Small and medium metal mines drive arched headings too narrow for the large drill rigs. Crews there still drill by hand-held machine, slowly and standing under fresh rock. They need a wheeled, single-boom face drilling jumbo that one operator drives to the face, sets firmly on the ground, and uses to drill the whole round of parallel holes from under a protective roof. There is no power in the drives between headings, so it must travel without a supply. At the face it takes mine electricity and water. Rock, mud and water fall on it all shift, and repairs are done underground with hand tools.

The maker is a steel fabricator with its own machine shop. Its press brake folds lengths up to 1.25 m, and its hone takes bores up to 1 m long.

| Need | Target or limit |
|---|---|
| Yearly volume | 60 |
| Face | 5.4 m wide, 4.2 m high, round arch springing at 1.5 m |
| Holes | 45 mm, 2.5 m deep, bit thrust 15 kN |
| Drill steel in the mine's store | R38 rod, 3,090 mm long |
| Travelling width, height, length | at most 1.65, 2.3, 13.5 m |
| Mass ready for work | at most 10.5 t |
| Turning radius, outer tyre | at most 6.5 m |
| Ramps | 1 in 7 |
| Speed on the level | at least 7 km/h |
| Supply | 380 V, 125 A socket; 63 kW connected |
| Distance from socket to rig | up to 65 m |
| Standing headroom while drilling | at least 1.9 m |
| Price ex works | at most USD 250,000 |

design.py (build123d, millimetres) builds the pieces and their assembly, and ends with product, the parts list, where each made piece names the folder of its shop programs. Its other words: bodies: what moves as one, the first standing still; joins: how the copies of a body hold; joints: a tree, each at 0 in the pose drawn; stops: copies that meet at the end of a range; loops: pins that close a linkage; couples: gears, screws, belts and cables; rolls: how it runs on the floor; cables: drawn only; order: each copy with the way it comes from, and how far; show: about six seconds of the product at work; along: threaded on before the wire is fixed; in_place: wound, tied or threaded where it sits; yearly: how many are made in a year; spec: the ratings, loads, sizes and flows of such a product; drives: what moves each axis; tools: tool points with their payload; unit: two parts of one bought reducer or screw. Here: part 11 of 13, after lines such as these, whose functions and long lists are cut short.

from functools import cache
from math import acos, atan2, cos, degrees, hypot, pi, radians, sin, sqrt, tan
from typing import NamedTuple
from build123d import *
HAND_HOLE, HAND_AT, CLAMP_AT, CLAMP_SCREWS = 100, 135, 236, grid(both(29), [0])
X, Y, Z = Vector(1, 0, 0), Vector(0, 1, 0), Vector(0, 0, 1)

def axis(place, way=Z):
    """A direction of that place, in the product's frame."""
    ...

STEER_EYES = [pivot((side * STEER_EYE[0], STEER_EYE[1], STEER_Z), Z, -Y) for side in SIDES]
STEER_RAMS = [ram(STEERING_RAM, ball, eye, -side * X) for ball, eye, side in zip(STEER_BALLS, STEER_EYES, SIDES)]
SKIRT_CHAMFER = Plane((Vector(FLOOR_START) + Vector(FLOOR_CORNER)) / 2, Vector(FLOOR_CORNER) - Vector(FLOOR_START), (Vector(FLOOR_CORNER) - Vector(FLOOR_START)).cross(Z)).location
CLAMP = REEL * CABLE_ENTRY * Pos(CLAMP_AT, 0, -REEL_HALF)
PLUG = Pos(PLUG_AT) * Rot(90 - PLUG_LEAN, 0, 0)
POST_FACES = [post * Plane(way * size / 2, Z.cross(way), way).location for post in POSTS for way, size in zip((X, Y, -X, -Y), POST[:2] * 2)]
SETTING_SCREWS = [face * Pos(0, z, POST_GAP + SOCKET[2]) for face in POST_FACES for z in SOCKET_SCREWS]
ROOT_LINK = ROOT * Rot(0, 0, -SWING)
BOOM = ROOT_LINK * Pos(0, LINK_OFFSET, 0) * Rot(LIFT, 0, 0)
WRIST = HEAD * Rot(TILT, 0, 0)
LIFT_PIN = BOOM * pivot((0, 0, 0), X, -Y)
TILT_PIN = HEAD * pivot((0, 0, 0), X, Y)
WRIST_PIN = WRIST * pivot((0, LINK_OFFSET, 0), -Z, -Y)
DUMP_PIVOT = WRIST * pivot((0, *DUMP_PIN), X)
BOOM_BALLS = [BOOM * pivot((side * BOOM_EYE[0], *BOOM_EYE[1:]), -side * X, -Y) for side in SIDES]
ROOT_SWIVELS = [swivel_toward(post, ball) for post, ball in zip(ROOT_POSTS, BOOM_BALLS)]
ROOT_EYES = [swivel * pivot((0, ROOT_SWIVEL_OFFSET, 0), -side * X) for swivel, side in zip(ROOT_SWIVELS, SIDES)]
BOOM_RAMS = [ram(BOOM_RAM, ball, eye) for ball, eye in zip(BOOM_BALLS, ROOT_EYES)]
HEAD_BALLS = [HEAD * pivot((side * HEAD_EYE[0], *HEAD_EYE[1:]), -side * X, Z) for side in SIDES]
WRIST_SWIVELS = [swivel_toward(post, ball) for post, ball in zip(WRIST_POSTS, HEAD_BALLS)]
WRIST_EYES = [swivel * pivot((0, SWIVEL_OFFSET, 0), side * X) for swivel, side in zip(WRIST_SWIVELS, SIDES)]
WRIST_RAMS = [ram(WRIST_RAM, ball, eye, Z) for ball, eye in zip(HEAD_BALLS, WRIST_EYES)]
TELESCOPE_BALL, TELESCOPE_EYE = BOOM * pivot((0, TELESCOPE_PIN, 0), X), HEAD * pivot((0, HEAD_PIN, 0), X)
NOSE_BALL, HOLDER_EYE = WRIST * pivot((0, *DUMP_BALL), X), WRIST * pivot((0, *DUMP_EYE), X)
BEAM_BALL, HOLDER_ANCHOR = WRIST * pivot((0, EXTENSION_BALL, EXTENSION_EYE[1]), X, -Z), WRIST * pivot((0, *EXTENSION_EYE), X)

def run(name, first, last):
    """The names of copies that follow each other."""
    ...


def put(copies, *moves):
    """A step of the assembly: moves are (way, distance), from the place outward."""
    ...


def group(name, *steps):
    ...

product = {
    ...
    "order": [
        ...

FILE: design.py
        group(
            "right steering cylinder",
            group(
                "right steering cylinder barrel",
                {"put": ["Steering barrel-1"]},
                put(["Barrel cap 80-1"], (axis(STEER_RAMS[0].barrel, -Z), 30)),
                put(["Ball eye-1"], (axis(STEER_RAMS[0].barrel, -Z), 20)),
                put(["Head ring 80-1"], (axis(STEER_RAMS[0].barrel), 30)),
            ),
            {"put": ["@right steering cylinder barrel"]},
            put(["Eye bearing ring-1", "Eye bearing ball-1"], (Z, 60)),
            group(
                "right steering cylinder rod and gland",
                group(
                    "right steering cylinder rod",
                    {"put": ["Steering rod-1"]},
                    put(["Rod eye-1"], (axis(STEER_RAMS[0].barrel), 20)),
                ),
                {"put": ["@right steering cylinder rod"]},
                put(["Eye bush-1"], (Z, 60)),
                group(
                    "right steering cylinder gland",
                    {"put": ["Gland 80-1"]},
                    put(["Gland ring 80-1"], (axis(STEER_RAMS[0].barrel), 80)),
                    put(["Rod seal 80-1"], (axis(STEER_RAMS[0].barrel), 60)),
                    put(["Wiper 80-1"], (axis(STEER_RAMS[0].barrel), 30)),
                ),
                put(["@right steering cylinder gland"], (axis(STEER_RAMS[0].barrel, -Z), 270)),
                put(["Piston O-ring-1"], (axis(STEER_RAMS[0].barrel), 790)),
                put(["Piston 80-1"], (axis(STEER_RAMS[0].barrel, -Z), 40)),
                put(["Piston seal 80-1"], (axis(STEER_RAMS[0].barrel), 810)),
                put(["Screw M20x60-1"], (axis(STEER_RAMS[0].barrel, -Z), 100)),
            ),
            put(["@right steering cylinder rod and gland"], (axis(STEER_RAMS[0].barrel), 310)),
        ),
        put(["@right steering cylinder"], (axis(STEER_RAMS[0].barrel), 730)),
        put(["Eye pin-1"], (-Z, 110)),
        put(["Grease nipple-1"], (-Z, 30)),
        put(["Pin cap-1"], (-X, 60), (Y, 700)),
        put(["Pin screw-1"], (Z, 45), (-X, 100), (-Z, 20)),
        group(
            "left steering cylinder",
            group(
                "left steering cylinder barrel",
                {"put": ["Steering barrel-2"]},
                put(["Barrel cap 80-2"], (axis(STEER_RAMS[1].barrel, -Z), 30)),
                put(["Ball eye-2"], (axis(STEER_RAMS[1].barrel, -Z), 20)),
                put(["Head ring 80-2"], (axis(STEER_RAMS[1].barrel), 30)),
            ),
            {"put": ["@left steering cylinder barrel"]},
            put(["Eye bearing ring-2", "Eye bearing ball-2"], (Z, 60)),
            group(
                "left steering cylinder rod and gland",
                group(
                    "left steering cylinder rod",
                    {"put": ["Steering rod-2"]},
                    put(["Rod eye-2"], (axis(STEER_RAMS[1].barrel), 20)),
                ),
                {"put": ["@left steering cylinder rod"]},
                put(["Eye bush-2"], (Z, 60)),
                group(
                    "left steering cylinder gland",
                    {"put": ["Gland 80-2"]},
                    put(["Gland ring 80-2"], (axis(STEER_RAMS[1].barrel), 80)),
                    put(["Rod seal 80-2"], (axis(STEER_RAMS[1].barrel), 60)),
                    put(["Wiper 80-2"], (axis(STEER_RAMS[1].barrel), 30)),
                ),
                put(["@left steering cylinder gland"], (axis(STEER_RAMS[1].barrel, -Z), 270)),
                put(["Piston O-ring-2"], (axis(STEER_RAMS[1].barrel), 790)),
                put(["Piston 80-2"], (axis(STEER_RAMS[1].barrel, -Z), 40)),
                put(["Piston seal 80-2"], (axis(STEER_RAMS[1].barrel), 810)),
                put(["Screw M20x60-2"], (axis(STEER_RAMS[1].barrel, -Z), 100)),
            ),
            put(["@left steering cylinder rod and gland"], (axis(STEER_RAMS[1].barrel), 310)),
        ),
        put(["@left steering cylinder"], (axis(STEER_RAMS[1].barrel), 730)),
        put(["Eye pin-2"], (-Z, 110)),
        put(["Grease nipple-2"], (-Z, 30)),
        put(["Pin cap-2"], (X, 60), (Y, 700)),
        put(["Pin screw-2"], (Z, 45), (X, 100), (-Z, 20)),
        group(
            "front carriage",
            group(
                "front frame",
                {"put": ["Front side-1"]},
                put(["Front side-2"], (-X, 20)),
                put(["Front bulkhead-1"], (-Y, 20)),
                put(["Hinge tongue-1", "Hinge tongue-2"], (-Y, 20)),
                put(run("Lock lug", 1, 2), (-Y, 20)),
                put(run("Frame lug", 5, 8), (-Y, 20)),
                put(["Floor bearer-1"], (Z, 760)),
                put(["Cross wall-4"], (Y, 300)),
                put(["Axle seat-1"], (X, 120)),
                put(["Axle seat-2"], (-X, 120)),
                put(["Boom plate-1"], (Y, 20)),
                put(["Boom plate rib-1"], (-Z, 270)),
                put(["Boom plate rib-2", "Boom plate rib-3"], (Z, 270)),
                put(["Swing stop-1"], (Y, 20)),
                put(["Root swing lug-1", "Root swing lug-2"], (Y, 20)),
                put(run("Root lug", 1, 4), (Y, 20)),
                put(["Jack housing-1"], (Y, 140)),
                put(["Jack housing-2"], (Y, 20)),
                put(["Housing collar-1"], (X, 240)),
                put(["Housing collar-2"], (-X, 240)),
                put(["Housing end-1"], (-X, 20)),
                put(["Housing end-2"], (X, 20)),
                put(["Frame chord-3"], (X, 120)),
                put(["Frame chord-4"], (-X, 120)),
                put(["Front floor-1"], (Z, 530)),
                put(["Post socket-1", "Post socket-2"], (Z, 220)),
                put(run("Pin holder", 1, 2), (Z, 30)),
                put(["Socket foot-1", "Socket foot-2"], (-Z, 70)),
                put(["Frame chord-1"], (X, 120)),
                put(["Frame chord-2"], (-X, 120)),
                put(["Right front skirt-1"], (X, 350)),
                put(["Left front skirt-1"], (-X, 350)),
                put(["Cab wall-1"], (Z, 520)),
                put(["Hinge gusset-1", "Hinge gusset-2"], (Z, 630)),
                put(["Footwell-1"], (Z, 520)),
                put(run("Footwell side", 1, 2), (Z, 520)),
                put(["Console-1"], (Z, 520)),
                put(["Console hoop-1"], (Z, 30)),
                put(["Front fender-1"], (X, 370)),
                put(["Front fender-2"], (-X, 370)),
                put(["Mudguard-1"], (X, 360)),
                put(["Mudguard-2"], (-X, 360)),
                put(["Front fender side-1"], (X, 30)),
                put(["Front fender side-2"], (-X, 30)),
                put(["Pin stop-5"], (axis(STEER_EYES[0], -Z), 30)),
                put(["Pin stop-6"], (axis(STEER_EYES[1], -Z), 30)),
                put(["Pin stop-7"], (Z, 30)),
            ),
            {"put": ["@front frame"]},
            put(["Hose grommet-1"], (-Y, 40)),
            group(
                "hose duct",
                {"put": ["Hose duct-1"]},
                put(["Hose duct side-1"], (-X, 20)),
                put(["Hose duct side-2"], (X, 20)),
            ),
            put(["@hose duct"], (Y, 30), (Z, 500)),
            put(run("Button screw", 17, 18), (Y, 30)),
            put(run("Button screw", 19, 20), (Z, 30)),
            put(["Main bush-1"], (-Z, 60)),
            put(["Main bush-2"], (Z, 60)),
            put(run("Hinge shim", 1, 2), (-Y, 200)),
            put(run("Thrust washer", 1, 2), (-Y, 200)),
            put(["Swivel bush-1", "Swivel bush-3"], (-Z, 45), (Y, 120)),
            put(["Swivel bush-2", "Swivel bush-4"], (Z, 45), (Y, 120)),
            put(["Front shaft-1", "Centre bearing-1"], (Y, 45), (-Z, 240)),
            put(["Bolt M12x30-1", "Bolt M12x30-2"], (Y, 45), (-Z, 100)),
            put(["Front axle-1", "Axle pinion-2", "Wheel hub-3", "Wheel hub-4"], (-Z, 310)),
            put(run("Bolt M16x50", 13, 20), (-Z, 260)),
            put(["Bolt M10x25-9", "Bolt M10x25-10"], (-Y, 30), (-Z, 60)),
            put(["Bolt M10x25-11"], (-Y, 30), (-X, 60), (-Z, 20)),
            put(["Bolt M10x25-12"], (-Y, 30), (X, 60), (-Z, 20)),
            put(["Tramming valve block-1"], (-Z, 240)),
            put(run("Bolt M8x30", 1, 12), (axis(SKIRT_CHAMFER), 220)),
            put(["Hatch-1"], (X, 20)),
            put(["Hatch-2"], (-X, 30)),
            put(run("Bolt M8x16", 1, 4), (X, 40)),
            put(run("Bolt M8x16", 5, 8), (-X, 40)),
        ),
        put(["@front carriage"], (Y, 280)),
        put(["Hinge pin-1"], (-Z, 110)),
        put(["Grease nipple-3"], (-Z, 30)),
        put(["Main pin cap-1"], (X, 440)),
        put(["Pin screw-3"], (Z, 420)),
        put(["Hinge pin-2"], (Z, 110)),
        put(["Grease nipple-4"], (Z, 30)),
        put(["Main pin cap-2"], (-X, 440)),
        put(["Pin screw-4"], (-Z, 130), (-X, 20)),
        put(["Eye pin-3"], (-Z, 100), (-X, 20)),
        put(["Grease nipple-5"], (-Z, 10), (X, 20)),
        put(["Pin cap-3"], (X, 120)),
        put(["Pin screw-5"], (Z, 39), (-X, 20)),
        put(["Eye pin-4"], (-Z, 100), (-X, 20)),
        put(["Grease nipple-6"], (-Z, 10), (-X, 20)),
        put(["Pin cap-4"], (-X, 120)),
        put(["Pin screw-6"], (Z, 30), (-Y, 130), (-X, 20)),
        put(["Cardan yoke-1", "Cardan cross-1", "Cardan sleeve-1", "Cardan stub-1", "Cardan cross-2", "Cardan yoke-2"], (X, 210)),
        put(["Bolt M10x25-13", "Bolt M10x25-15", "Bolt M10x25-16"], (Y, 30), (X, 120)),
        put(["Bolt M10x25-14"], (Y, 30), (-X, 60)),
        put(["Bolt M10x25-17", "Bolt M10x25-19", "Bolt M10x25-20"], (-Y, 30), (X, 120)),
        put(["Bolt M10x25-18"], (-Y, 30), (-X, 60)),
        put(["Lock bar-1"], (Y, 60), (-X, 600)),
        put(run("Lock pin", 1, 2), (Z, 125)),
        put(["Linch pin-1"], (Y, 60), (-X, 20)),
        put(["Linch pin-2"], (Y, 60), (X, 20)),
        put(["Beam cylinder-1", "Beam cylinder rod-1"], (X, 780)),
        put(["Screw M10x35-1", "Screw M10x35-2"], (-X, 60)),
        group(
            "right jack beam",
            {"put": ["Jack post-1"]},
            put(["Jack beam-1"], (-X, 20)),
            put(["Jack shelf-1"], (Z, 20)),
            put(["Jack gusset-1"], (Y, 60)),
            put(["Jack gusset-2"], (-Y, 60)),
        ),
        put(["@right jack beam"], (X, 780)),
        put(["Pin cap-5"], (X, 30)),
        put(["Pin screw-7"], (X, 70)),
        put(["Beam cylinder-2", "Beam cylinder rod-2"], (-X, 780)),
        put(["Screw M10x35-3", "Screw M10x35-4"], (X, 60)),
        group(
            "left jack beam",
            {"put": ["Jack post-2"]},
            put(["Jack beam-2"], (X, 20)),
            put(["Jack shelf-2"], (Z, 20)),
            put(["Jack gusset-3"], (-Y, 60)),
            put(["Jack gusset-4"], (Y, 60)),
        ),
        put(["@left jack beam"], (-X, 780)),
        put(["Pin cap-6"], (-X, 30)),
        put(["Pin screw-8"], (-X, 70)),
        group(
            "right rear jack",
            group(
                "right rear jack barrel",
                {"put": ["Jack barrel-1"]},
                put(["Jack flange-1"], (Z, 370)),
                put(["Barrel cap 100-1"], (Z, 30)),
                put(["Head ring 100-1"], (-Z, 20)),
            ),
            {"put": ["@right rear jack barrel"]},
            group(
                "right rear jack rod and gland",
                group(
                    "right rear jack rod",
                    {"put": ["Jack rod-1"]},
                    put(["Jack ball-1"], (-Z, 30)),
                ),
                {"put": ["@right rear jack rod"]},
                group(
                    "right rear jack gland",
                    {"put": ["Gland 100-1"]},
                    put(["Gland ring 100-1"], (-Z, 80)),
                    put(["Rod seal 100-1"], (-Z, 60)),
                    put(["Wiper 100-1"], (-Z, 30)),
                ),
                put(["@right rear jack gland"], (Z, 620)),
                put(["Piston O-ring 100-1"], (-Z, 750)),
                put(["Piston 100-1"], (Z, 40)),
                put(["Piston seal 100-1"], (-Z, 770)),
                put(["Screw M20x60-3"], (Z, 90)),
            ),
            put(["@right rear jack rod and gland"], (-Z, 690)),
        ),
        put(["@right rear jack"], (Z, 400), (X, 190)),
        put(["Bolt M16x40-1"], (Z, 432), (-Y, 20)),
        put(["Bolt M16x40-2", "Bolt M16x40-4"], (Z, 440)),
        put(["Bolt M16x40-3"], (Z, 45), (X, 30)),
        put(["Holding valve-1"], (Y, 20), (Z, 130)),
        put(["Jack foot-1"], (-Z, 100)),
        put(["Foot keeper-1"], (-Y, 110)),
        put(run("Screw M10x45", 1, 3), (-Z, 110)),
        group(
            "left rear jack",
            group(
                "left rear jack barrel",
                {"put": ["Jack barrel-2"]},
                put(["Jack flange-2"], (Z, 370)),
                put(["Barrel cap 100-2"], (Z, 30)),
                put(["Head ring 100-2"], (-Z, 20)),
            ),
            {"put": ["@left rear jack barrel"]},
            group(
                "left rear jack rod and gland",
                group(
                    "left rear jack rod",
                    {"put": ["Jack rod-2"]},
                    put(["Jack ball-2"], (-Z, 30)),
                ),
                {"put": ["@left rear jack rod"]},
                group(
                    "left rear jack gland",
                    {"put": ["Gland 100-2"]},
                    put(["Gland ring 100-2"], (-Z, 80)),
                    put(["Rod seal 100-2"], (-Z, 60)),
                    put(["Wiper 100-2"], (-Z, 30)),
                ),
                put(["@left rear jack gland"], (Z, 620)),
                put(["Piston O-ring 100-2"], (-Z, 750)),
                put(["Piston 100-2"], (Z, 40)),
                put(["Piston seal 100-2"], (-Z, 770)),
                put(["Screw M20x60-4"], (Z, 90)),
            ),
            put(["@left rear jack rod and gland"], (-Z, 690)),
        ),
        put(["@left rear jack"], (Z, 480)),
        put(run("Bolt M16x40", 5, 8), (Z, 440)),
        put(["Holding valve-2"], (Y, 20), (Z, 130)),
        put(["Jack foot-2"], (-Z, 100)),
        put(["Foot keeper-2"], (-Y, 110)),
        put(run("Screw M10x45", 4, 6), (-Z, 110)),
        group(
            "right front jack",
            group(
                "right front jack barrel",
                {"put": ["Jack barrel-3"]},
                put(["Jack flange-3"], (Z, 370)),
                put(["Barrel cap 100-3"], (Z, 30)),
                put(["Head ring 100-3"], (-Z, 20)),
            ),
            {"put": ["@right front jack barrel"]},
            group(
                "right front jack rod and gland",
                group(
                    "right front jack rod",
                    {"put": ["Jack rod-3"]},
                    put(["Jack ball-3"], (-Z, 30)),
                ),
                {"put": ["@right front jack rod"]},
                group(
                    "right front jack gland",
                    {"put": ["Gland 100-3"]},
                    put(["Gland ring 100-3"], (-Z, 80)),
                    put(["Rod seal 100-3"], (-Z, 60)),
                    put(["Wiper 100-3"], (-Z, 30)),
                ),
                put(["@right front jack gland"], (Z, 620)),
                put(["Piston O-ring 100-3"], (-Z, 750)),
                put(["Piston 100-3"], (Z, 40)),
                put(["Piston seal 100-3"], (-Z, 770)),
                put(["Screw M20x60-5"], (Z, 100)),
            ),
            put(["@right front jack rod and gland"], (-Z, 690)),
        ),
        put(["@right front jack"], (Z, 480)),
        put(run("Bolt M16x40", 9, 12), (Z, 440)),
        put(["Holding valve-3"], (Y, 40)),
        put(["Front jack foot-1"], (-Z, 100)),
        put(["Foot keeper-3"], (X, 110)),
        put(run("Screw M10x45", 7, 9), (-Z, 110)),
        group(
            "left front jack",
            group(
                "left front jack barrel",
                {"put": ["Jack barrel-4"]},
                put(["Jack flange-4"], (Z, 370)),
                put(["Barrel cap 100-4"], (Z, 30)),
                put(["Head ring 100-4"], (-Z, 20)),
            ),
            {"put": ["@left front jack barrel"]},
            group(
                "left front jack rod and gland",
                group(
                    "left front jack rod",
                    {"put": ["Jack rod-4"]},
                    put(["Jack ball-4"], (-Z, 30)),
                ),
                {"put": ["@left front jack rod"]},
                group(
                    "left front jack gland",
                    {"put": ["Gland 100-4"]},
                    put(["Gland ring 100-4"], (-Z, 80)),
                    put(["Rod seal 100-4"], (-Z, 60)),
                    put(["Wiper 100-4"], (-Z, 30)),
                ),
                put(["@left front jack gland"], (Z, 620)),
                put(["Piston O-ring 100-4"], (-Z, 750)),
                put(["Piston 100-4"], (Z, 40)),
                put(["Piston seal 100-4"], (-Z, 770)),
                put(["Screw M20x60-6"], (Z, 100)),
            ),
            put(["@left front jack rod and gland"], (-Z, 690)),
        ),
        put(["@left front jack"], (Z, 480)),
        put(run("Bolt M16x40", 13, 16), (Z, 440)),
        put(["Holding valve-4"], (Y, 40)),
        put(["Front jack foot-2"], (-Z, 100)),
        put(["Foot keeper-4"], (-X, 110)),
        put(run("Screw M10x45", 10, 12), (-Z, 110)),
        group(
            "engine",
            {"put": ["Engine-1"]},
            put(["Travel pump-1"], (Y, 30)),
            put(["Bolt M16x50-21", "Bolt M16x50-22"], (Y, 270)),
        ),
        put(["@engine"], (Z, 20)),
        put(["Radiator-1"], (Z, 20)),
        put(run("Bolt M12x30", 3, 8), (-Z, 60)),
        group(
            "pump set",
            {"put": ["Pump motor-1"]},
            put(["Main pump-1"], (-Y, 30)),
            put(["Bolt M16x50-23", "Bolt M16x50-24"], (-Y, 60), (Z, 130)),
            put(["Gear pump-1"], (-Y, 20)),
            put(["Screw M12x40-1", "Screw M12x40-2"], (-Y, 200)),
        ),
        put(["@pump set"], (Z, 50)),
        put(["Motor bolt-1"], (Z, 60), (-Y, 240), (Z, 550)),
        put(["Motor bolt-2"], (Z, 60), (X, 540)),
        put(["Motor bolt-3", "Motor bolt-4"], (Z, 60), (-X, 570)),
        put(["Oil cooler-1"], (Z, 20)),
        put(["Foot bolt-1", "Foot bolt-2"], (Z, 170)),
        put(["Return filter-1"], (Z, 40)),
        group(
            "oil tank with caps",
            group(
                "oil tank",
                {"put": ["Oil tank shell-1"]},
                put(run("Oil tank baffle", 1, 2), (-Z, 30)),
                put(["Oil tank floor-1"], (-X, 410)),
                put(["Oil tank end-1"], (-Y, 20)),
                put(["Oil tank end-2"], (Y, 20)),
                put(run("Oil tank foot", 1, 3), (-Z, 20)),
                put(run("Tank stub", 1, 3), (X, 30)),
                put(["Tank stub-4"], (-Y, 30)),
                put(["Tank stub-5"], (Y, 30)),
            ),
            {"put": ["@oil tank"]},
            put(["Filler cap-3"], (Z, 40)),
            put(["Drain boss-1"], (-Z, 40)),
            put(["Oil switch-1"], (-Y, 80)),
            put(["Oil switch-2"], (Y, 80)),
        ),
        put(["@oil tank with caps"], (-X, 430)),
        put(run("Screw M12x25", 1, 4), (-Z, 690)),
        put(["Screw M12x25-5", "Screw M12x25-6"], (-Z, 40), (Y, 80)),
        put(["Compressor-1"], (Z, 20)),
        put(run("Bolt M10x25", 21, 24), (-Z, 40), (Y, 55), (-Z, 105), (X, 300)),
        put(["Water pump-1"], (X, 340)),
        put(["Foot bolt-3", "Foot bolt-4"], (Z, 320)),
        put(["Lubricator-1"], (Z, 40)),
        put(["Fuel filter-1"], (-Z, 20), (-Y, 20)),
        put(["Air cleaner-1"], (X, 640)),
        put(["Bolt M8x16-9", "Bolt M8x16-10"], (Y, 30), (Z, 20)),
        put(["Stop button-1"], (-Y, 20), (Z, 20)),
        put(["Battery-1"], (-X, 330)),
        put(["Battery-2"], (-X, 330)),
        put(["Battery fuse-1"], (Z, 30), (-X, 20)),
        put(["Nut M10-1", "Nut M10-3"], (Z, 40)),
        put(["Nut M10-2"], (Z, 30), (-X, 20)),
        put(["Battery strap-1"], (Z, 260)),
        put(["Bolt M10x25-25", "Bolt M10x25-26"], (Z, 260)),
        group(
            "cabinet",
            group(
                "cabinet case",
                {"put": ["Cabinet shell-1"]},
                put(["Cabinet floor-1"], (-Z, 20)),
                put(["Cabinet top-1"], (Z, 20)),
                put(["Door frame-1"], (X, 30)),
            ),
            {"put": ["@cabinet case"]},
            put(["Door gasket-1"], (X, 20)),
            put(["Earth stud-2"], (Y, 30), (X, 140)),
            put(run("Cabinet gland", 1, 6), (-X, 30)),
            put(run("Gland nut", 1, 3), (X, 30), (Y, 70), (X, 350)),
            put(run("Gland nut", 4, 6), (X, 30), (-Y, 70), (X, 350)),
            put(["Breaker handle-1"], (Y, 30)),
            put(["Latch nut-1"], (-Y, 30)),
            group(
                "switch panel",
                {"put": ["Switch panel-1"]},
                put(["Breaker-1"], (X, 20)),
                put(run("Contactor", 1, 3), (X, 20)),
                put(["Power supply-1"], (X, 20)),
                put(run("Motor starter", 1, 2), (X, 20)),
                put(run("Switchgear screw", 1, 4), (X, 130)),
                put(run("Switchgear screw", 5, 14), (X, 150)),
                put(run("Stand-off", 1, 4), (X, 30)),
                put(["Relay board-1"], (X, 20)),
                put(run("Board screw", 1, 4), (X, 30)),
            ),
            put(["@switch panel"], (X, 350)),
            put(run("Panel screw", 1, 4), (-X, 30)),
        ),
        put(["@cabinet"], (X, 360)),
        put(["Panel screw-5", "Panel screw-7"], (Z, 45), (X, 190)),
        put(["Panel screw-6", "Panel screw-8"], (Z, 30), (X, 190)),
        group(
            "door",
            {"put": ["Cabinet door-1"]},
            put(["Earth stud-3"], (-X, 20)),
            put(["Hinge leaf-1", "Hinge post-1"], (X, 30)),
            put(["Hinge leaf-2", "Hinge post-2"], (X, 30)),
            put(["Latch housing-1", "Latch knob-1"], (X, 30)),
            put(["Latch nut-2"], (-X, 30)),
            put(["Latch cam-1"], (-X, 20)),
            put(["Button screw-1"], (-X, 30)),
            put(["Latch housing-2", "Latch knob-2"], (X, 30)),
            put(["Latch nut-3"], (-X, 30)),
            put(["Latch cam-2"], (-X, 20)),
            put(["Button screw-2"], (-X, 30)),
        ),
        put(["@door"], (-Y, 20), (X, 50)),
        group(
            "tail wall",
            {"put": ["Tail wall-1"]},
            put(["Radiator guard-1"], (Y, 30)),
            put(["Cabinet gland-7"], (-Y, 30)),
            put(["Gland nut-7"], (Y, 30)),
            put(["Gauge panel-1", "Gauge dial-1"], (-Y, 20)),
            put(["Button screw-3", "Button screw-4"], (Y, 150)),
        ),
        put(["@tail wall"], (-Y, 160)),
        put(run("Button screw", 5, 8), (-Y, 40)),
        put(["Rear hood-1"], (Z, 80)),
        group(
            "front hood",
            {"put": ["Filler hood half-1"]},
            put(["Front hood half-1"], (-Y, 30)),
        ),
        put(["@front hood"], (Z, 80)),
        put(run("Button screw", 9, 16), (Z, 40)),
        put(["Exhaust pipe-1"], (Z, 210)),
        put(["Rear skirt-1"], (X, 20)),
        put(["Rear skirt-2"], (-X, 20)),
        put(run("Bolt M10x25", 27, 32), (X, 50)),
        put(run("Bolt M10x25", 33, 38), (-X, 50)),
        put(["Wheel rim-1", "Tyre-1"], (X, 260)),
        put(run("Wheel nut", 1, 8), (X, 100)),
        put(["Wheel rim-2", "Tyre-2"], (-X, 260)),
        put(run("Wheel nut", 9, 16), (-X, 100)),
        put(["Wheel rim-3", "Tyre-3"], (X, 260)),
        put(run("Wheel nut", 17, 24), (X, 100)),
        put(["Wheel rim-4", "Tyre-4"], (-X, 260)),
        put(run("Wheel nut", 25, 32), (-X, 100)),
        group(
            "right stand",
            {"put": ["Stand column-1"]},
            put(["Bearing seat-1"], (Z, 20)),
            put(["Stand strut-1"], (Vector(0, 0.891, -0.454), 80)),
            put(["Stand foot-1"], (Y, 70)),
            put(["Guide arm-1"], (X, 80)),
            put(["Guide arm-2"], (Vector(0, -0.877, 0.48), 80)),
            put(["Guide head-1"], (-Y, 50)),
            put(["Guide cap-1"], (Z, 20)),
        ),
        put(["@right stand"], (-Y, 60)),
        put(run("Bolt M12x30", 9, 12), (-Y, 60)),
        group(
            "left stand",
            {"put": ["Stand column-2"]},
            put(["Bearing seat-2"], (Z, 20)),
            put(["Stand strut-2"], (Vector(0, 0.891, -0.454), 80)),
            put(["Stand foot-2"], (Y, 70)),
            put(["Guide arm-3"], (X, 80)),
            put(["Guide arm-4"], (Vector(0, -0.877, 0.48), 80)),
            put(["Guide head-2"], (-Y, 50)),
            put(["Guide cap-2"], (Z, 20)),
        ),
        put(["@left stand"], (-Y, 60)),
        put(run("Bolt M12x30", 13, 16), (-Y, 60)),

        group(
            "reel with bearings",
            group(
                "reel",
                {"put": ["Reel shaft-1"]},
                put(["Reel disc-1"], (X, 180)),
                put(["Reel drum-1"], (-X, 710)),
                put(["Reel disc-2"], (-X, 210)),
                group(
                    "right reel side",
                    {"put": ["Reel rim-1"]},
                    put(["Reel spoke-1"], (-Z, 10), (-X, 50)),
                    put(["Reel spoke-2"], (Vector(0, 0.866, -0.5), 10), (-X, 50)),
                    put(["Reel spoke-3"], (Vector(0, 0.866, 0.5), 10), (-X, 50)),
                    put(["Reel spoke-4"], (Z, 10), (-X, 50)),
                    put(["Reel spoke-5"], (Vector(0, -0.866, 0.5), 10), (-X, 50)),
                    put(["Reel spoke-6"], (Vector(0, -0.866, -0.5), 10), (-X, 50)),
                ),
                put(["@right reel side"], (X, 180)),
                group(
                    "left reel side",
                    {"put": ["Reel rim-2"]},
                    put(["Reel spoke-7"], (-Z, 10), (-X, 50)),
                    put(["Reel spoke-8"], (Vector(0, 0.866, -0.5), 10), (-X, 50)),
                    put(["Reel spoke-9"], (Vector(0, 0.866, 0.5), 10), (-X, 50)),
                    put(["Reel spoke-10"], (Z, 10), (-X, 50)),
                    put(["Reel spoke-11"], (Vector(0, -0.866, 0.5), 10), (-X, 50)),
                    put(["Reel spoke-12"], (Vector(0, -0.866, -0.5), 10), (-X, 50)),
                ),
                put(["@left reel side"], (-X, 210)),
                put(["Hub disc-1"], (X, 150)),
            ),
            {"put": ["@reel"]},
            put(["Cable clamp-1"], (X, 10), (axis(CLAMP, -X), CLAMP_AT - HAND_AT), (-X, 120)),
            put(run("Screw M10x45", 13, 14), (-X, 60)),
            put(["Pillow block ring-1", "Pillow block-1"], (X, 130)),
            put(["Pillow block ring-2", "Pillow block-2"], (-X, 160)),
        ),
        put(["@reel with bearings"], (Vector(0, -0.316, 0.949), 870)),
        put(run("Bolt M16x40", 17, 20), (Z, 200)),
        put(["Slip ring housing-1", "Slip ring rotor-1"], (-X, 100)),
        put(["Set screw-1"], (-Z, 300)),
        group(
            "case back",
            {"put": ["Case back-1"]},
            put(["Plug post-1"], (X, 20)),
            put(["Plug hook-1"], (Y, 20)),
            put(["Plug clip-1"], (X, 80)),
        ),
        put(["@case back"], (X, 100)),
        put(["Screw M10x25-1", "Screw M10x25-2"], (X, 50)),
        put(["Screw M10x25-3", "Screw M10x25-4"], (-X, 240)),
        put(["Reel sprocket-1"], (X, 60)),
        put(["Sprocket pin-1"], (Z, 130)),
        {"put": ["Reel chain-1"], "in_place": "wound"},
        group(
            "case cover with motor",
            group(
                "case cover",
                {"put": ["Case cover-1"]},
                put(["Case rim-1"], (-X, 20)),
                put(["Case rim-2"], (-X, 60)),
            ),
            {"put": ["@case cover"]},
            put(["Reel motor-1", "Reel motor shaft-1"], (X, 70)),
            put(["Screw M12x25-7", "Screw M12x25-8"], (X, 270)),
        ),
        put(["@case cover with motor"], (X, 60)),
        put(["Case screw-1", "Case screw-2"], (X, 320)),
        put(["Long roller axle-1", "Long roller-1"], (-Y, 70)),
        put(["Long roller axle-2", "Long roller-2"], (-Y, 130)),
        put(["Short roller axle-1", "Short roller-1"], (-Y, 80)),
        put(["Short roller axle-2", "Short roller-2"], (-Y, 80)),
        put(["Long roller screw-1", "Long roller screw-2"], (X, 100)),
        put(["Long roller screw-3", "Long roller screw-4"], (-X, 100)),
        put(["Screw M10x25-5", "Screw M10x25-6"], (Z, 50)),
        {"put": ["Cable coil-1"], "in_place": "wound"},
        put(["Mains plug-1"], (axis(PLUG), 220)),
        group(
            "valve cover with valves",
            group(
                "valve cover",
                {"put": ["Valve cover base-1"]},
                put(["Valve cover side-1", "Valve cover side-2"], (Z, 20)),
                put(["Valve cover top-1"], (Z, 380)),
            ),
            {"put": ["@valve cover"]},
            put(["Control panel-1"], (Z, 140)),
            put(run("Button screw", 21, 24), (-Z, 30)),
            put(["Drilling valve block-1"], (Y, 380)),
            put(["Bolt M12x30-17", "Bolt M12x30-18"], (-Z, 60)),
        ),
        put(["@valve cover with valves"], (Z, 530)),
        put(["Seat-1"], (Z, 630)),
        put(["Pedal-1", "Pedal-2"], (Z, 20), (-Y, 40), (Z, 20)),
        put(["Extinguisher bracket-1"], (Z, 20)),
        put(["Bolt M10x25-39", "Bolt M10x25-41"], (Z, 30), (-X, 410)),
        put(["Bolt M10x25-40", "Bolt M10x25-42"], (Z, 160), (-X, 500)),
        put(["Bolt M10x25-43", "Bolt M10x25-44"], (Z, 40), (-X, 70), (Z, 750)),
        put(["Bolt M10x25-45", "Bolt M10x25-46", *run("Bolt M10x25", 49, 52)], (Z, 750)),
        put(["Bolt M10x25-47"], (Z, 100), (X, 190)),
        put(["Bolt M10x25-48"], (Z, 30), (X, 50)),
        put(["Extinguisher-1"], (Z, 150)),
        put(["Lever valves-1"], (Z, 30)),
        put(["Foot bolt-5", "Foot bolt-6"], (Z, 160)),
        put(["Steering unit-1", "Steering wheel-1"], (Z, 160)),
        put(["Foot bolt-7", "Foot bolt-8"], (Z, 160)),
        put(["Nut M10-4", "Nut M10-6", "Nut M10-7"], (-Z, 40), (Y, 130), (-Z, 20)),
        put(["Nut M10-5"], (-Z, 120)),
        put(["Stop button-2"], (Z, 40)),
        put(["Work lamp-1", "Work lamp-2"], (Z, 40)),
        put(["Nut M10-8", "Nut M10-9"], (-Z, 590)),
        put(["Canopy cylinder-1", "Canopy cylinder rod-1"], (Z, 910)),
        put(["Canopy cylinder-2", "Canopy cylinder rod-2"], (Z, 910)),
        put(run("Foot bolt", 9, 12), (-Z, 70)),
        group(
            "canopy with lamps",
            group(
                "canopy",
                {"put": ["Roof-1"]},
                put(["Roof side-1", "Roof side-2"], (-Z, 20)),
                put(["Roof back-1"], (-Y, 30)),
                put(["Roof front-1"], (Y, 30)),
                put(["Roof beam-1"], (-Z, 100)),
                put(run("Roof rib", 1, 4), (-Z, 100)),
                put(["Lamp bar-1"], (-Z, 20)),
                put(["Canopy post-1", "Canopy post-2"], (-Z, 30)),
            ),
            {"put": ["@canopy"]},
            *[put([pad], (axis(face), 20)) for pad, face in zip(run("Post pad", 1, 8), POST_FACES)],
            put(run("Work lamp", 3, 6), (-Z, 40)),
            put(run("Nut M10", 10, 13), (Z, 20), (-Y, 60), (-Z, 50)),
        ),
        put(["@canopy with lamps"], (Z, 1660)),
        put(["Socket pad-1", "Socket pad-3", "Socket pad-5", "Socket pad-7"], (Z, 160), (Y, 20)),
        put(["Socket pad-2", "Socket pad-6"], (Z, 160), (Y, 20)),
        put(["Socket pad-4", "Socket pad-8"], (Z, 320), (-Y, 20)),
        put(["Canopy bolt-1"], (X, 130)),
        put(["Canopy bolt-2"], (-X, 130)),
        put(["Canopy nut-1"], (-X, 30), (-Y, 20)),
        put(["Canopy nut-2"], (X, 30), (-Y, 20)),
        *[group(f"guide screw {k}", {"put": [f"Guide screw-{k}"]}, put([f"Canopy nut-{k + 2}"], (-axis(place), 40))) for k, place in enumerate(SETTING_SCREWS, 1)],
        put(["@guide screw 1", "@guide screw 2"], (X, 30)),
        put(["@guide screw 3", "@guide screw 4", "@guide screw 11", "@guide screw 12"], (Y, 30)),
        put(["@guide screw 5", "@guide screw 6"], (-X, 25), (Z, 160), (Y, 20)),
        put(["@guide screw 7", "@guide screw 8"], (-Y, 20), (X, 20)),
        put(["@guide screw 9", "@guide screw 10"], (X, 25), (Z, 160), (Y, 20)),
        put(["@guide screw 13", "@guide screw 14"], (-X, 30)),
        put(["@guide screw 15", "@guide screw 16"], (-Y, 20), (-X, 20)),
        put(run("Canopy pin", 1, 2), (Z, 450), (Y, 20)),
        put(run("Linch pin", 3, 4), (-Y, 130), (Z, 450), (Y, 20)),
        group(
            "root link",
            {"put": ["Root link-1"]},
            put(["Root bush-1"], (Z, 100)),
            put(["Root bush-2"], (-Z, 100)),
            put(["Link bush-1"], (axis(ROOT_LINK, X), 80)),
            put(["Link bush-2"], (axis(ROOT_LINK, -X), 80)),
        ),
        put(["@root link"], (axis(ROOT_LINK, Y), 180)),
        put(["Root pin-1"], (Z, 330)),
        put(["Grease nipple-7"], (Z, 30)),
        put(["Root pin cap-1"], (Y, 140)),
        put(["Pin screw-9"], (-Z, 45), (Y, 20)),
        group(
            "boom",
            group(
                "outer boom",
                {"put": ["Outer boom tube-1"]},
                put(["Pin boss-1"], (axis(ROOT_LINK, X), 110)),
                put(["Pin boss-2"], (axis(ROOT_LINK, -X), 110)),
                put(["Boom end plate-1"], (axis(BOOM, -Y), 30)),
                put(["Main lug-1", "Main lug-2"], (axis(BOOM, -Y), 30)),
                put(["Boom gusset-1"], (axis(ROOT_LINK, X), 20)),
                put(["Boom gusset-2"], (axis(ROOT_LINK, -X), 30)),
                put(["Boom yoke-1"], (axis(BOOM, Y), 740)),
                put(["Long lug-1", "Long lug-2"], (axis(BOOM, -Y), 20)),
                put(["Hose bulkhead-1"], (axis(BOOM), 150)),
                put(["Mouth collar-1"], (axis(BOOM, Y), 50)),
                put(["Pin stop-8"], (axis(TELESCOPE_BALL, -Z), 30)),
                put(["Pin stop-10"], (axis(BOOM_BALLS[0], -Z), 30)),
                put(["Pin stop-12"], (axis(BOOM_BALLS[1], -Z), 30)),
                put(["Pin stop-14"], (axis(LIFT_PIN, -Z), 30)),
            ),
            {"put": ["@outer boom"]},
            group(
                "telescope cylinder",
                group(
                    "telescope cylinder barrel",
                    {"put": ["Telescope barrel-1"]},
                    put(["Barrel cap 80-3"], (axis(BOOM, -Y), 30)),
                    put(["Ball eye-3"], (axis(BOOM, -Y), 20)),
                    put(["Head ring 80-3"], (axis(BOOM, Y), 30)),
                ),
                {"put": ["@telescope cylinder barrel"]},
                put(["Eye bearing ring-3", "Eye bearing ball-3"], (axis(ROOT_LINK, -X), 120)),
                group(
                    "telescope cylinder rod and gland",
                    group(
                        "telescope cylinder rod",
                        {"put": ["Telescope rod-1"]},
                        put(["Rod eye-3"], (axis(BOOM, Y), 30)),
                    ),
                    {"put": ["@telescope cylinder rod"]},
                    put(["Eye bush-3"], (axis(ROOT_LINK, -X), 70)),
                    group(
                        "telescope cylinder gland",
                        {"put": ["Steady gland-1"]},
                        put(["Gland ring 80-3"], (axis(BOOM, Y), 80)),
                        put(["Rod seal 80-3"], (axis(BOOM, Y), 60)),
                        put(["Wiper 80-3"], (axis(BOOM, Y), 30)),
                    ),
                    put(["@telescope cylinder gland"], (axis(BOOM, -Y), 540)),
                    put(["Piston O-ring-3"], (axis(BOOM, Y), 1790)),
                    put(["Piston 80-3"], (axis(BOOM, -Y), 40)),
                    put(["Piston seal 80-3"], (axis(BOOM, Y), 1810)),
                    put(["Screw M20x60-7"], (axis(BOOM, -Y), 100)),
                ),
                put(["@telescope cylinder rod and gland"], (axis(BOOM, Y), 590)),
            ),
            put(["@telescope cylinder"], (axis(BOOM, Y), 1850)),
            put(["Boss pin-1"], (axis(ROOT_LINK, -X), 250)),
            put(["Grease nipple-8"], (axis(ROOT_LINK, -X), 30)),
            put(["Pin cap-7"], (axis(ROOT_LINK, X), 30)),
            put(["Pin screw-10"], (axis(ROOT_LINK, X), 60)),
            group(
                "inner boom with pads",
                group(
                    "inner boom",
                    {"put": ["Inner boom tube-1"]},
                    put(["Head side-1"], (axis(ROOT_LINK, X), 30)),
                    put(["Head side-2"], (axis(ROOT_LINK, -X), 30)),
                    put(["Pin boss-3"], (axis(ROOT_LINK, X), 100)),
                    put(["Pin boss-4"], (axis(ROOT_LINK, -X), 100)),
                    put(["Boom end plate-2"], (axis(BOOM, Y), 30)),
                    put(["Main lug-3", "Main lug-4"], (axis(BOOM, Y), 20)),
                    put(["Head block-1"], (axis(BOOM), 60)),
                    put(["Head deck-1"], (axis(BOOM), 20)),
                    put(["Head rib-1", "Head rib-2"], (axis(BOOM), 150)),
                    put(["Head lug-1", "Head lug-2"], (axis(ROOT_LINK, X), 150)),
                    put(["Head lug-3", "Head lug-4"], (axis(BOOM), 30)),
                    put(["Head wall-1"], (axis(BOOM, -Y), 60)),
                    put(["Guard rail-1"], (axis(BOOM), 90)),
                    put(["Guard bar-1", "Guard bar-2"], (axis(BOOM), 110)),
                    put(["Hose hanger-1"], (axis(BOOM, -Z), 30)),
                    put(["Pin stop-9"], (axis(TELESCOPE_EYE, -Z), 30)),
                    put(["Pin stop-15"], (axis(HEAD_BALLS[0], -Z), 30)),
                    put(["Pin stop-17"], (axis(HEAD_BALLS[1], -Z), 30)),
                    put(["Pin stop-19"], (axis(TILT_PIN, -Z), 30)),
                ),
                {"put": ["@inner boom"]},
                put(["Pad shim-1"], (axis(BOOM), 30)),
                put(["Tail pad-1"], (axis(BOOM), 30)),
                put(["Pad shim-2"], (axis(ROOT_LINK, X), 30)),
                put(["Tail pad-2"], (axis(ROOT_LINK, X), 30)),
                put(["Pad shim-3"], (axis(BOOM, -Z), 30)),
                put(["Tail pad-3"], (axis(BOOM, -Z), 20)),
                put(["Pad shim-4"], (axis(ROOT_LINK, -X), 30)),
                put(["Tail pad-4"], (axis(ROOT_LINK, -X), 30)),
                put(run("Tail pad screw", 1, 4), (axis(BOOM), 50)),
                put(run("Tail pad screw", 5, 8), (axis(ROOT_LINK, X), 50)),
                put(run("Tail pad screw", 9, 12), (axis(BOOM, -Z), 50)),
                put(run("Tail pad screw", 13, 16), (axis(ROOT_LINK, -X), 50)),
            ),
            put(["@inner boom with pads"], (axis(BOOM, Y), 1920)),
            put(["Mouth pad-1"], (axis(BOOM, Y), 160), (axis(BOOM), 300)),
            put(["Pad shim-5"], (axis(BOOM, Y), 160), (axis(BOOM), 20)),
            put(["Mouth pad-2"], (axis(BOOM, Y), 160), (axis(ROOT_LINK, X), 70)),
            put(["Pad shim-6"], (axis(BOOM, Y), 160), (axis(ROOT_LINK, X), 20)),
            put(["Mouth pad-3"], (axis(BOOM, Y), 160), (axis(BOOM, -Z), 20)),
            put(["Pad shim-7"], (axis(BOOM, Y), 160), (axis(BOOM, -Z), 20)),
            put(["Mouth pad-4"], (axis(BOOM, Y), 160), (axis(ROOT_LINK, -X), 70)),
            put(["Pad shim-8"], (axis(BOOM, Y), 160), (axis(ROOT_LINK, -X), 20)),
            put(run("Pad washer", 1, 4), (axis(BOOM), 30)),
            put(run("Pad washer", 5, 8), (axis(ROOT_LINK, X), 40)),
            put(run("Pad washer", 9, 12), (axis(BOOM, -Z), 60)),
            put(run("Pad washer", 13, 16), (axis(ROOT_LINK, -X), 40)),
            put(run("Bolt M8x30", 13, 16), (axis(BOOM), 60)),
            put(run("Bolt M8x30", 17, 20), (axis(ROOT_LINK, X), 70)),
            put(run("Bolt M8x30", 21, 24), (axis(BOOM, -Z), 90)),
            put(run("Bolt M8x30", 25, 28), (axis(ROOT_LINK, -X), 70)),
            put(run("Grease nipple", 9, 10), (axis(BOOM), 30)),
            put(run("Grease nipple", 11, 12), (axis(ROOT_LINK, X), 30)),
            put(run("Grease nipple", 13, 14), (axis(BOOM, -Z), 30)),
            put(run("Grease nipple", 15, 16), (axis(ROOT_LINK, -X), 30)),
            group(
                "boom cover",
                {"put": ["Boom cover-1"]},
                put(["Telescope valve-1"], (axis(BOOM), 20)),
                put(run("Bolt M8x16", 31, 32), (axis(BOOM, -Z), 30)),
            ),
            put(["@boom cover"], (axis(BOOM), 30)),
            put(run("Bolt M8x16", 11, 18), (axis(BOOM), 40)),
            put(run("Bolt M8x16", 19, 22), (axis(BOOM, X), 40)),
            put(run("Bolt M8x16", 23, 26), (axis(BOOM, -Z), 40)),
            put(run("Bolt M8x16", 27, 30), (axis(BOOM, -X), 40)),
            put(["Boss pin-2"], (axis(ROOT_LINK, -X), 370)),
            put(["Grease nipple-17"], (axis(ROOT_LINK, -X), 140)),
            put(["Pin cap-8"], (axis(ROOT_LINK, X), 140)),
            put(["Pin screw-11"], (axis(ROOT_LINK, X), 170)),
            group(
                "right boom cylinder",
                group(
                    "right boom cylinder barrel",
                    {"put": ["Boom barrel-1"]},
                    put(["Barrel cap 100-5"], (axis(BOOM_RAMS[0].barrel, -Z), 30)),
                    put(["Ball eye-4"], (axis(BOOM_RAMS[0].barrel, -Z), 30)),
                    put(["Head ring 100-5"], (axis(BOOM_RAMS[0].barrel), 30)),
                ),
                {"put": ["@right boom cylinder barrel"]},
                put(["Eye bearing ring-4", "Eye bearing ball-4"], (axis(ROOT_SWIVELS[0], -X), 110)),
                group(
                    "right boom cylinder rod and gland",
                    group(
                        "right boom cylinder rod",
                        {"put": ["Boom rod-1"]},
                        put(["Boom rod eye-1"], (axis(BOOM_RAMS[0].barrel), 20)),
                    ),
                    {"put": ["@right boom cylinder rod"]},
                    put(["Link bush-3"], (axis(ROOT_SWIVELS[0], -X), 90)),
                    group(
                        "right boom cylinder gland",
                        {"put": ["Gland 100-5"]},
                        put(["Gland ring 100-5"], (axis(BOOM_RAMS[0].barrel), 80)),
                        put(["Rod seal 100-5"], (axis(BOOM_RAMS[0].barrel), 60)),
                        put(["Wiper 100-5"], (axis(BOOM_RAMS[0].barrel), 30)),
                    ),
                    put(["@right boom cylinder gland"], (axis(BOOM_RAMS[0].barrel, -Z), 360)),
                    put(["Piston O-ring 100-5"], (axis(BOOM_RAMS[0].barrel), 870)),
                    put(["Piston 100-5"], (axis(BOOM_RAMS[0].barrel, -Z), 40)),
                    put(["Piston seal 100-5"], (axis(BOOM_RAMS[0].barrel), 890)),
                    put(["Screw M20x60-8"], (axis(BOOM_RAMS[0].barrel, -Z), 100)),
                ),
                put(["@right boom cylinder rod and gland"], (axis(BOOM_RAMS[0].barrel), 400)),
                put(["Holding valve-5"], (axis(BOOM_RAMS[0].barrel, Y), 40)),
            ),
            put(["@right boom cylinder"], (-Z, 330)),
            put(["Eye pin-5"], (axis(ROOT_LINK, X), 140)),
            put(["Grease nipple-18"], (axis(ROOT_LINK, X), 40)),
            put(["Pin cap-9"], (axis(BOOM, -Z), 120)),
            put(["Pin screw-12"], (axis(ROOT_LINK, -X), 240)),
            group(
                "right root swivel",
                {"put": ["Root swivel-1"]},
                put(["Pin stop-11"], (axis(ROOT_EYES[0], -Z), 30)),
            ),
            put(["@right root swivel"], (axis(ROOT_SWIVELS[0], -Y), 130)),
            put(["Root eye pin-1"], (axis(ROOT_SWIVELS[0], X), 140)),
            put(["Grease nipple-19"], (axis(ROOT_SWIVELS[0], X), 30)),
            put(["Main pin cap-7"], (axis(ROOT_SWIVELS[0], -X), 30)),
            put(["Pin screw-13"], (axis(ROOT_SWIVELS[0], -X), 50)),
            group(
                "left boom cylinder",
                group(
                    "left boom cylinder barrel",
                    {"put": ["Boom barrel-2"]},
                    put(["Barrel cap 100-6"], (axis(BOOM_RAMS[1].barrel, -Z), 30)),
                    put(["Ball eye-5"], (axis(BOOM_RAMS[1].barrel, -Z), 30)),
                    put(["Head ring 100-6"], (axis(BOOM_RAMS[1].barrel), 20)),
                ),
                {"put": ["@left boom cylinder barrel"]},
                put(["Eye bearing ring-5", "Eye bearing ball-5"], (axis(ROOT_SWIVELS[1], -X), 110)),
                group(
                    "left boom cylinder rod and gland",
                    group(
                        "left boom cylinder rod",
                        {"put": ["Boom rod-2"]},
                        put(["Boom rod eye-2"], (axis(BOOM_RAMS[1].barrel), 30)),
                    ),
                    {"put": ["@left boom cylinder rod"]},
                    put(["Link bush-4"], (axis(ROOT_SWIVELS[1], -X), 90)),
                    group(
                        "left boom cylinder gland",
                        {"put": ["Gland 100-6"]},
                        put(["Gland ring 100-6"], (axis(BOOM_RAMS[1].barrel), 80)),
                        put(["Rod seal 100-6"], (axis(BOOM_RAMS[1].barrel), 60)),
                        put(["Wiper 100-6"], (axis(BOOM_RAMS[1].barrel), 30)),
                    ),
                    put(["@left boom cylinder gland"], (axis(BOOM_RAMS[1].barrel, -Z), 290)),
                    put(["Piston O-ring 100-6"], (axis(BOOM_RAMS[1].barrel), 870)),
                    put(["Piston 100-6"], (axis(BOOM_RAMS[1].barrel, -Z), 40)),
                    put(["Piston seal 100-6"], (axis(BOOM_RAMS[1].barrel), 890)),
                    put(["Screw M20x60-9"], (axis(BOOM_RAMS[1].barrel, -Z), 100)),
                ),
                put(["@left boom cylinder rod and gland"], (axis(BOOM_RAMS[1].barrel), 340)),
                put(["Holding valve-6"], (axis(BOOM_RAMS[1].barrel, Y), 40)),
            ),
            put(["@left boom cylinder"], (-Z, 760)),
            put(["Eye pin-6"], (axis(ROOT_LINK, -X), 140)),
            put(["Grease nipple-20"], (axis(ROOT_LINK, -X), 40)),
            put(["Pin cap-10"], (axis(BOOM, -Z), 120)),
            put(["Pin screw-14"], (axis(ROOT_LINK, X), 45), (axis(BOOM, -Y), 160)),
            group(
                "left root swivel",
                {"put": ["Root swivel-2"]},
                put(["Pin stop-13"], (axis(ROOT_EYES[1], -Z), 30)),
            ),
            put(["@left root swivel"], (axis(ROOT_SWIVELS[1], -Y), 120)),
            put(["Root eye pin-2"], (axis(ROOT_SWIVELS[1], -X), 140)),
            put(["Grease nipple-21"], (axis(ROOT_SWIVELS[1], -X), 30)),
            put(["Main pin cap-8"], (axis(ROOT_SWIVELS[1], Y), 90)),
            put(["Pin screw-15"], (axis(ROOT_SWIVELS[1], X), 45), (axis(ROOT_SWIVELS[1], -Y), 20)),
        ),
        put(["@boom"], (axis(ROOT_LINK, Y), 330)),
        put(["Main pin-1"], (axis(ROOT_LINK, -X), 330)),
        put(["Grease nipple-22"], (axis(ROOT_LINK, -X), 30)),
        put(["Main pin cap-3"], (axis(ROOT_LINK, X), 140)),
        put(["Pin screw-16"], (axis(ROOT_LINK, X), 60)),
        group(
            "right root swivel pin",
            {"put": ["Root swivel pin-1"]},
            put(["Set screw-2"], (-Z, 30)),
        ),
        put(["@right root swivel pin"], (Z, 220)),
        put(["Grease nipple-23"], (Z, 30)),
        put(["Screw M10x35-5"], (axis(ROOT_SWIVELS[0], X), 60), (Z, 900)),
        group(
            "left root swivel pin",
            {"put": ["Root swivel pin-2"]},
            put(["Set screw-3"], (-Z, 30)),
        ),
        put(["@left root swivel pin"], (Z, 220)),
        put(["Grease nipple-24"], (Z, 30)),
        put(["Screw M10x35-6"], (axis(ROOT_SWIVELS[1], X), 130), (Y, 220), (-Z, 400)),
        group(
            "right wrist cylinder",
            group(
                "right wrist cylinder barrel",
                {"put": ["Wrist barrel-1"]},
                put(["Barrel cap 100-7"], (axis(WRIST_RAMS[0].barrel, -Z), 30)),
                put(["Ball eye-6"], (axis(WRIST_RAMS[0].barrel, -Z), 20)),
                put(["Head ring 100-7"], (axis(WRIST_RAMS[0].barrel), 30)),
            ),
            {"put": ["@right wrist cylinder barrel"]},
            put(["Eye bearing ring-6", "Eye bearing ball-6"], (axis(WRIST_SWIVELS[0], X), 110)),
            group(
                "right wrist cylinder rod and gland",
                group(
                    "right wrist cylinder rod",
                    {"put": ["Wrist rod-1"]},
                    put(["Rod eye-4"], (axis(WRIST_RAMS[0].barrel), 30)),
                ),
                {"put": ["@right wrist cylinder rod"]},
                put(["Eye bush-4"], (axis(WRIST_SWIVELS[0], X), 70)),
                group(
                    "right wrist cylinder gland",
                    {"put": ["Gland 100-7"]},
                    put(["Gland ring 100-7"], (axis(WRIST_RAMS[0].barrel), 80)),
                    put(["Rod seal 100-7"], (axis(WRIST_RAMS[0].barrel), 60)),
                    put(["Wiper 100-7"], (axis(WRIST_RAMS[0].barrel), 30)),
                ),
                put(["@right wrist cylinder gland"], (axis(WRIST_RAMS[0].barrel, -Z), 300)),
                put(["Piston O-ring 100-7"], (axis(WRIST_RAMS[0].barrel), 740)),
                put(["Piston 100-7"], (axis(WRIST_RAMS[0].barrel, -Z), 40)),
                put(["Piston seal 100-7"], (axis(WRIST_RAMS[0].barrel), 760)),
                put(["Screw M20x60-10"], (axis(WRIST_RAMS[0].barrel, -Z), 100)),
            ),
            put(["@right wrist cylinder rod and gland"], (axis(WRIST_RAMS[0].barrel), 340)),
            put(["Holding valve-7"], (axis(WRIST_RAMS[0].barrel, Y), 40)),
        ),
        put(["@right wrist cylinder"], (axis(BOOM, Y), 610)),
        put(["Eye pin-7"], (axis(ROOT_LINK, X), 150)),
        put(["Grease nipple-25"], (axis(ROOT_LINK, X), 60)),
        put(["Pin cap-11"], (axis(BOOM), 170)),
        put(["Pin screw-17"], (axis(ROOT_LINK, -X), 39), (axis(BOOM), 160)),
        group(
            "right wrist swivel",
            {"put": ["Swivel-1"]},
            put(["Pin stop-16"], (axis(WRIST_EYES[0], -Z), 30)),
        ),
        put(["@right wrist swivel"], (axis(WRIST), 120)),
        put(["Eye pin-8"], (axis(WRIST_SWIVELS[0], -X), 110)),
        put(["Grease nipple-26"], (axis(WRIST_SWIVELS[0], -X), 30)),
        put(["Pin cap-12"], (axis(WRIST_SWIVELS[0], X), 30)),
        put(["Pin screw-18"], (axis(WRIST_SWIVELS[0], X), 50)),
        group(
            "left wrist cylinder",
            group(
                "left wrist cylinder barrel",
                {"put": ["Wrist barrel-2"]},
                put(["Barrel cap 100-8"], (axis(WRIST_RAMS[1].barrel, -Z), 30)),
                put(["Ball eye-7"], (axis(WRIST_RAMS[1].barrel, -Z), 30)),
                put(["Head ring 100-8"], (axis(WRIST_RAMS[1].barrel), 20)),
            ),
            {"put": ["@left wrist cylinder barrel"]},
            put(["Eye bearing ring-7", "Eye bearing ball-7"], (axis(WRIST_SWIVELS[1], X), 110)),
            group(
                "left wrist cylinder rod and gland",
                group(
                    "left wrist cylinder rod",
                    {"put": ["Wrist rod-2"]},
                    put(["Rod eye-5"], (axis(WRIST_RAMS[1].barrel), 20)),
                ),
                {"put": ["@left wrist cylinder rod"]},
                put(["Eye bush-5"], (axis(WRIST_SWIVELS[1], X), 70)),
                group(
                    "left wrist cylinder gland",
                    {"put": ["Gland 100-8"]},
                    put(["Gland ring 100-8"], (axis(WRIST_RAMS[1].barrel), 80)),
                    put(["Rod seal 100-8"], (axis(WRIST_RAMS[1].barrel), 60)),
                    put(["Wiper 100-8"], (axis(WRIST_RAMS[1].barrel), 30)),
                ),
                put(["@left wrist cylinder gland"], (axis(WRIST_RAMS[1].barrel, -Z), 300)),
                put(["Piston O-ring 100-8"], (axis(WRIST_RAMS[1].barrel), 740)),
                put(["Piston 100-8"], (axis(WRIST_RAMS[1].barrel, -Z), 40)),
                put(["Piston seal 100-8"], (axis(WRIST_RAMS[1].barrel), 760)),
                put(["Screw M20x60-11"], (axis(WRIST_RAMS[1].barrel, -Z), 100)),
            ),
            put(["@left wrist cylinder rod and gland"], (axis(WRIST_RAMS[1].barrel), 340)),
            put(["Holding valve-8"], (axis(WRIST_RAMS[1].barrel, Y), 40)),
        ),
        put(["@left wrist cylinder"], (axis(BOOM, Y), 930)),
        put(["Eye pin-9"], (axis(ROOT_LINK, -X), 150)),
        put(["Grease nipple-27"], (axis(ROOT_LINK, -X), 60)),
        put(["Pin cap-13"], (axis(BOOM), 170)),
        put(["Pin screw-19"], (axis(ROOT_LINK, X), 39), (axis(BOOM), 160)),
        group(
            "left wrist swivel",
            {"put": ["Swivel-2"]},
            put(["Pin stop-18"], (axis(WRIST_EYES[1], -Z), 30)),
        ),
        put(["@left wrist swivel"], (axis(WRIST), 120)),
        put(["Eye pin-10"], (axis(WRIST_SWIVELS[1], X), 110)),
        put(["Grease nipple-28"], (axis(WRIST_SWIVELS[1], X), 30)),
        put(["Pin cap-14"], (axis(WRIST_SWIVELS[1], Y), 90)),
        put(["Pin screw-20"], (axis(WRIST_SWIVELS[1], -X), 45), (axis(WRIST_SWIVELS[1], -Y), 20)),
        group(
            "wrist link",
            {"put": ["Cross link-1"]},
            put(["Link bush-5"], (axis(WRIST), 90)),
            put(["Link bush-6"], (axis(WRIST, -Z), 80)),
            put(["Link bush-7"], (axis(ROOT_LINK, -X), 80)),
            put(["Link bush-8"], (axis(ROOT_LINK, X), 90)),
            put(["Thrust washer-4"], (axis(WRIST), 30)),
            put(["Thrust washer-3"], (axis(WRIST, -Z), 30)),
        ),
        put(["@wrist link"], (axis(WRIST, Y), 200)),
        put(["Main pin-2"], (axis(ROOT_LINK, -X), 320)),
        put(["Grease nipple-29"], (axis(ROOT_LINK, -X), 30)),
        put(["Main pin cap-4"], (axis(ROOT_LINK, X), 120)),
        put(["Pin screw-21"], (axis(ROOT_LINK, X), 60)),
        group(
            "wrist",
            group(
                "wrist plate",
                {"put": ["Wrist plate-1"]},
                put(["Swing lug-1", "Swing lug-2"], (axis(WRIST, -Y), 30)),
                put(run("Wrist lug", 1, 4), (axis(WRIST, -Y), 30)),
                put(["Wrist rib-1"], (axis(ROOT_LINK, X), 150)),
                put(["Wrist rib-2"], (axis(ROOT_LINK, -X), 150)),
                put(["Pin stop-20"], (axis(WRIST_PIN, -Z), 30)),
            ),
            {"put": ["@wrist plate"]},
            put(["Swivel bush-5", "Swivel bush-7"], (axis(WRIST, -Z), 45), (axis(WRIST, -Y), 120)),
            put(["Swivel bush-6", "Swivel bush-8"], (axis(WRIST), 45), (axis(WRIST, -Y), 120)),
            put(["Roll actuator shaft-1", "Roll actuator housing-1"], (axis(WRIST, Y), 80)),
            put(run("Actuator screw", 1, 6), (axis(WRIST, -Y), 110)),
        ),
        put(["@wrist"], (axis(WRIST, Y), 160)),
        put(["Swing pin-1"], (axis(WRIST), 270)),
        put(["Grease nipple-30"], (axis(WRIST), 30)),
        put(["Main pin cap-5"], (axis(WRIST, -Z), 40)),
        put(["Pin screw-22"], (axis(WRIST, -Z), 50)),
        group(
            "right wrist swivel pin",
            {"put": ["Swivel pin-1"]},
            put(["Set screw-4"], (axis(WRIST, -Z), 30)),
        ),
        put(["@right wrist swivel pin"], (axis(WRIST), 190)),
        put(["Grease nipple-31"], (axis(WRIST), 30)),
        put(["Screw M10x25-7"], (axis(WRIST_SWIVELS[0], X), 40)),
        group(
            "left wrist swivel pin",
            {"put": ["Swivel pin-2"]},
            put(["Set screw-5"], (axis(WRIST, -Z), 30)),
        ),
        put(["@left wrist swivel pin"], (axis(WRIST), 190)),
        put(["Grease nipple-32"], (axis(WRIST), 30)),
        put(["Screw M10x25-8"], (axis(WRIST_SWIVELS[1], X), 40)),
        group(
            "roll arm with bushes",
            group(
                "roll arm",
                {"put": ["Arm base-1"]},
                put(["Arm side-1"], (axis(ROOT_LINK, X), 100)),
                put(["Arm side-2"], (axis(ROOT_LINK, -X), 100)),
                put(["Arm floor-1"], (axis(WRIST), 230)),
                put(["Arm web-1"], (axis(WRIST), 160)),
                put(["Arm end-1"], (axis(WRIST, Y), 180)),
                put(["Dump sleeve-1"], (axis(ROOT_LINK, X), 190)),
                put(["Pin boss-5"], (axis(ROOT_LINK, X), 80)),
                put(["Pin boss-6"], (axis(ROOT_LINK, -X), 80)),
                put(["Arm gusset-1"], (axis(ROOT_LINK, X), 20)),
                put(["Arm gusset-2"], (axis(ROOT_LINK, -X), 30)),
                put(["Hose hanger-2"], (axis(ROOT_LINK, -X), 30)),
                put(["Pin stop-22"], (axis(NOSE_BALL, -Z), 30)),
            ),
            {"put": ["@roll arm"]},
            put(["Main bush-3"], (axis(ROOT_LINK, X), 70)),
            put(["Main bush-4"], (axis(ROOT_LINK, -X), 70)),
        ),
        put(["@roll arm with bushes"], (axis(WRIST), 20), (axis(WRIST, Y), 500)),
        put(run("Screw M16x40", 3, 8), (axis(WRIST), 320)),
        group(
            "holder with slides",
            group(
                "holder",
                {"put": ["Holder deck-1"]},
                put(["Holder deck-2"], (axis(WRIST), 20)),
                put(["Holder side-1"], (axis(WRIST, -Z), 20)),
                put(["Holder side-2"], (axis(ROOT_LINK, -X), 80)),
                put(["Holder boss-1"], (axis(ROOT_LINK, X), 50)),
                put(["Holder boss-2"], (axis(ROOT_LINK, -X), 50)),
                put(["Pin boss-7", "Pin boss-9"], (axis(ROOT_LINK, X), 110)),
                put(["Pin boss-8", "Pin boss-10"], (axis(ROOT_LINK, -X), 110)),
                put(["Holder cover-1"], (axis(WRIST), 50)),
                put(["Holder end-1"], (axis(WRIST, Y), 50)),
                put(["Pin stop-21"], (axis(DUMP_PIVOT, -Z), 30)),
                put(["Pin stop-23"], (axis(HOLDER_EYE, -Z), 30)),
                put(["Pin stop-24"], (axis(HOLDER_ANCHOR, -Z), 30)),
            ),
            {"put": ["@holder"]},
            group(
                "holder slide 0",
                {"put": ["Short slide-1"]},
                put(["Vee pad-1", "Vee pad-2"], (axis(WRIST, Y), 310)),
                put(["Vee shim-1", "Vee shim-2"], (axis(WRIST, Y), 310)),
                put(["Vee screw-1", "Vee screw-2"], (axis(ROOT_LINK, X), 60)),
                put(["Vee screw-3", "Vee screw-4"], (axis(ROOT_LINK, -X), 60)),
            ),
            put(["@holder slide 0"], (axis(WRIST), 30)),
            group(
                "holder slide 1",
                {"put": ["Short slide-2"]},
                put(["Vee pad-3", "Vee pad-4"], (axis(WRIST, Y), 320)),
                put(["Vee shim-3", "Vee shim-4"], (axis(WRIST, Y), 320)),
                put(["Vee screw-5", "Vee screw-6"], (axis(ROOT_LINK, X), 60)),
                put(["Vee screw-7", "Vee screw-8"], (axis(ROOT_LINK, -X), 60)),
            ),
            put(["@holder slide 1"], (axis(WRIST), 30)),
            put(run("Screw M12x40", 3, 10), (axis(WRIST, -Z), 370)),
        ),
        put(["@holder with slides"], (axis(WRIST), 190)),
        put(["Main pin-3"], (axis(ROOT_LINK, -X), 230)),
        put(["Grease nipple-33"], (axis(ROOT_LINK, -X), 30)),
        put(["Main pin cap-6"], (axis(ROOT_LINK, X), 30)),
        put(["Pin screw-23"], (axis(ROOT_LINK, X), 60)),
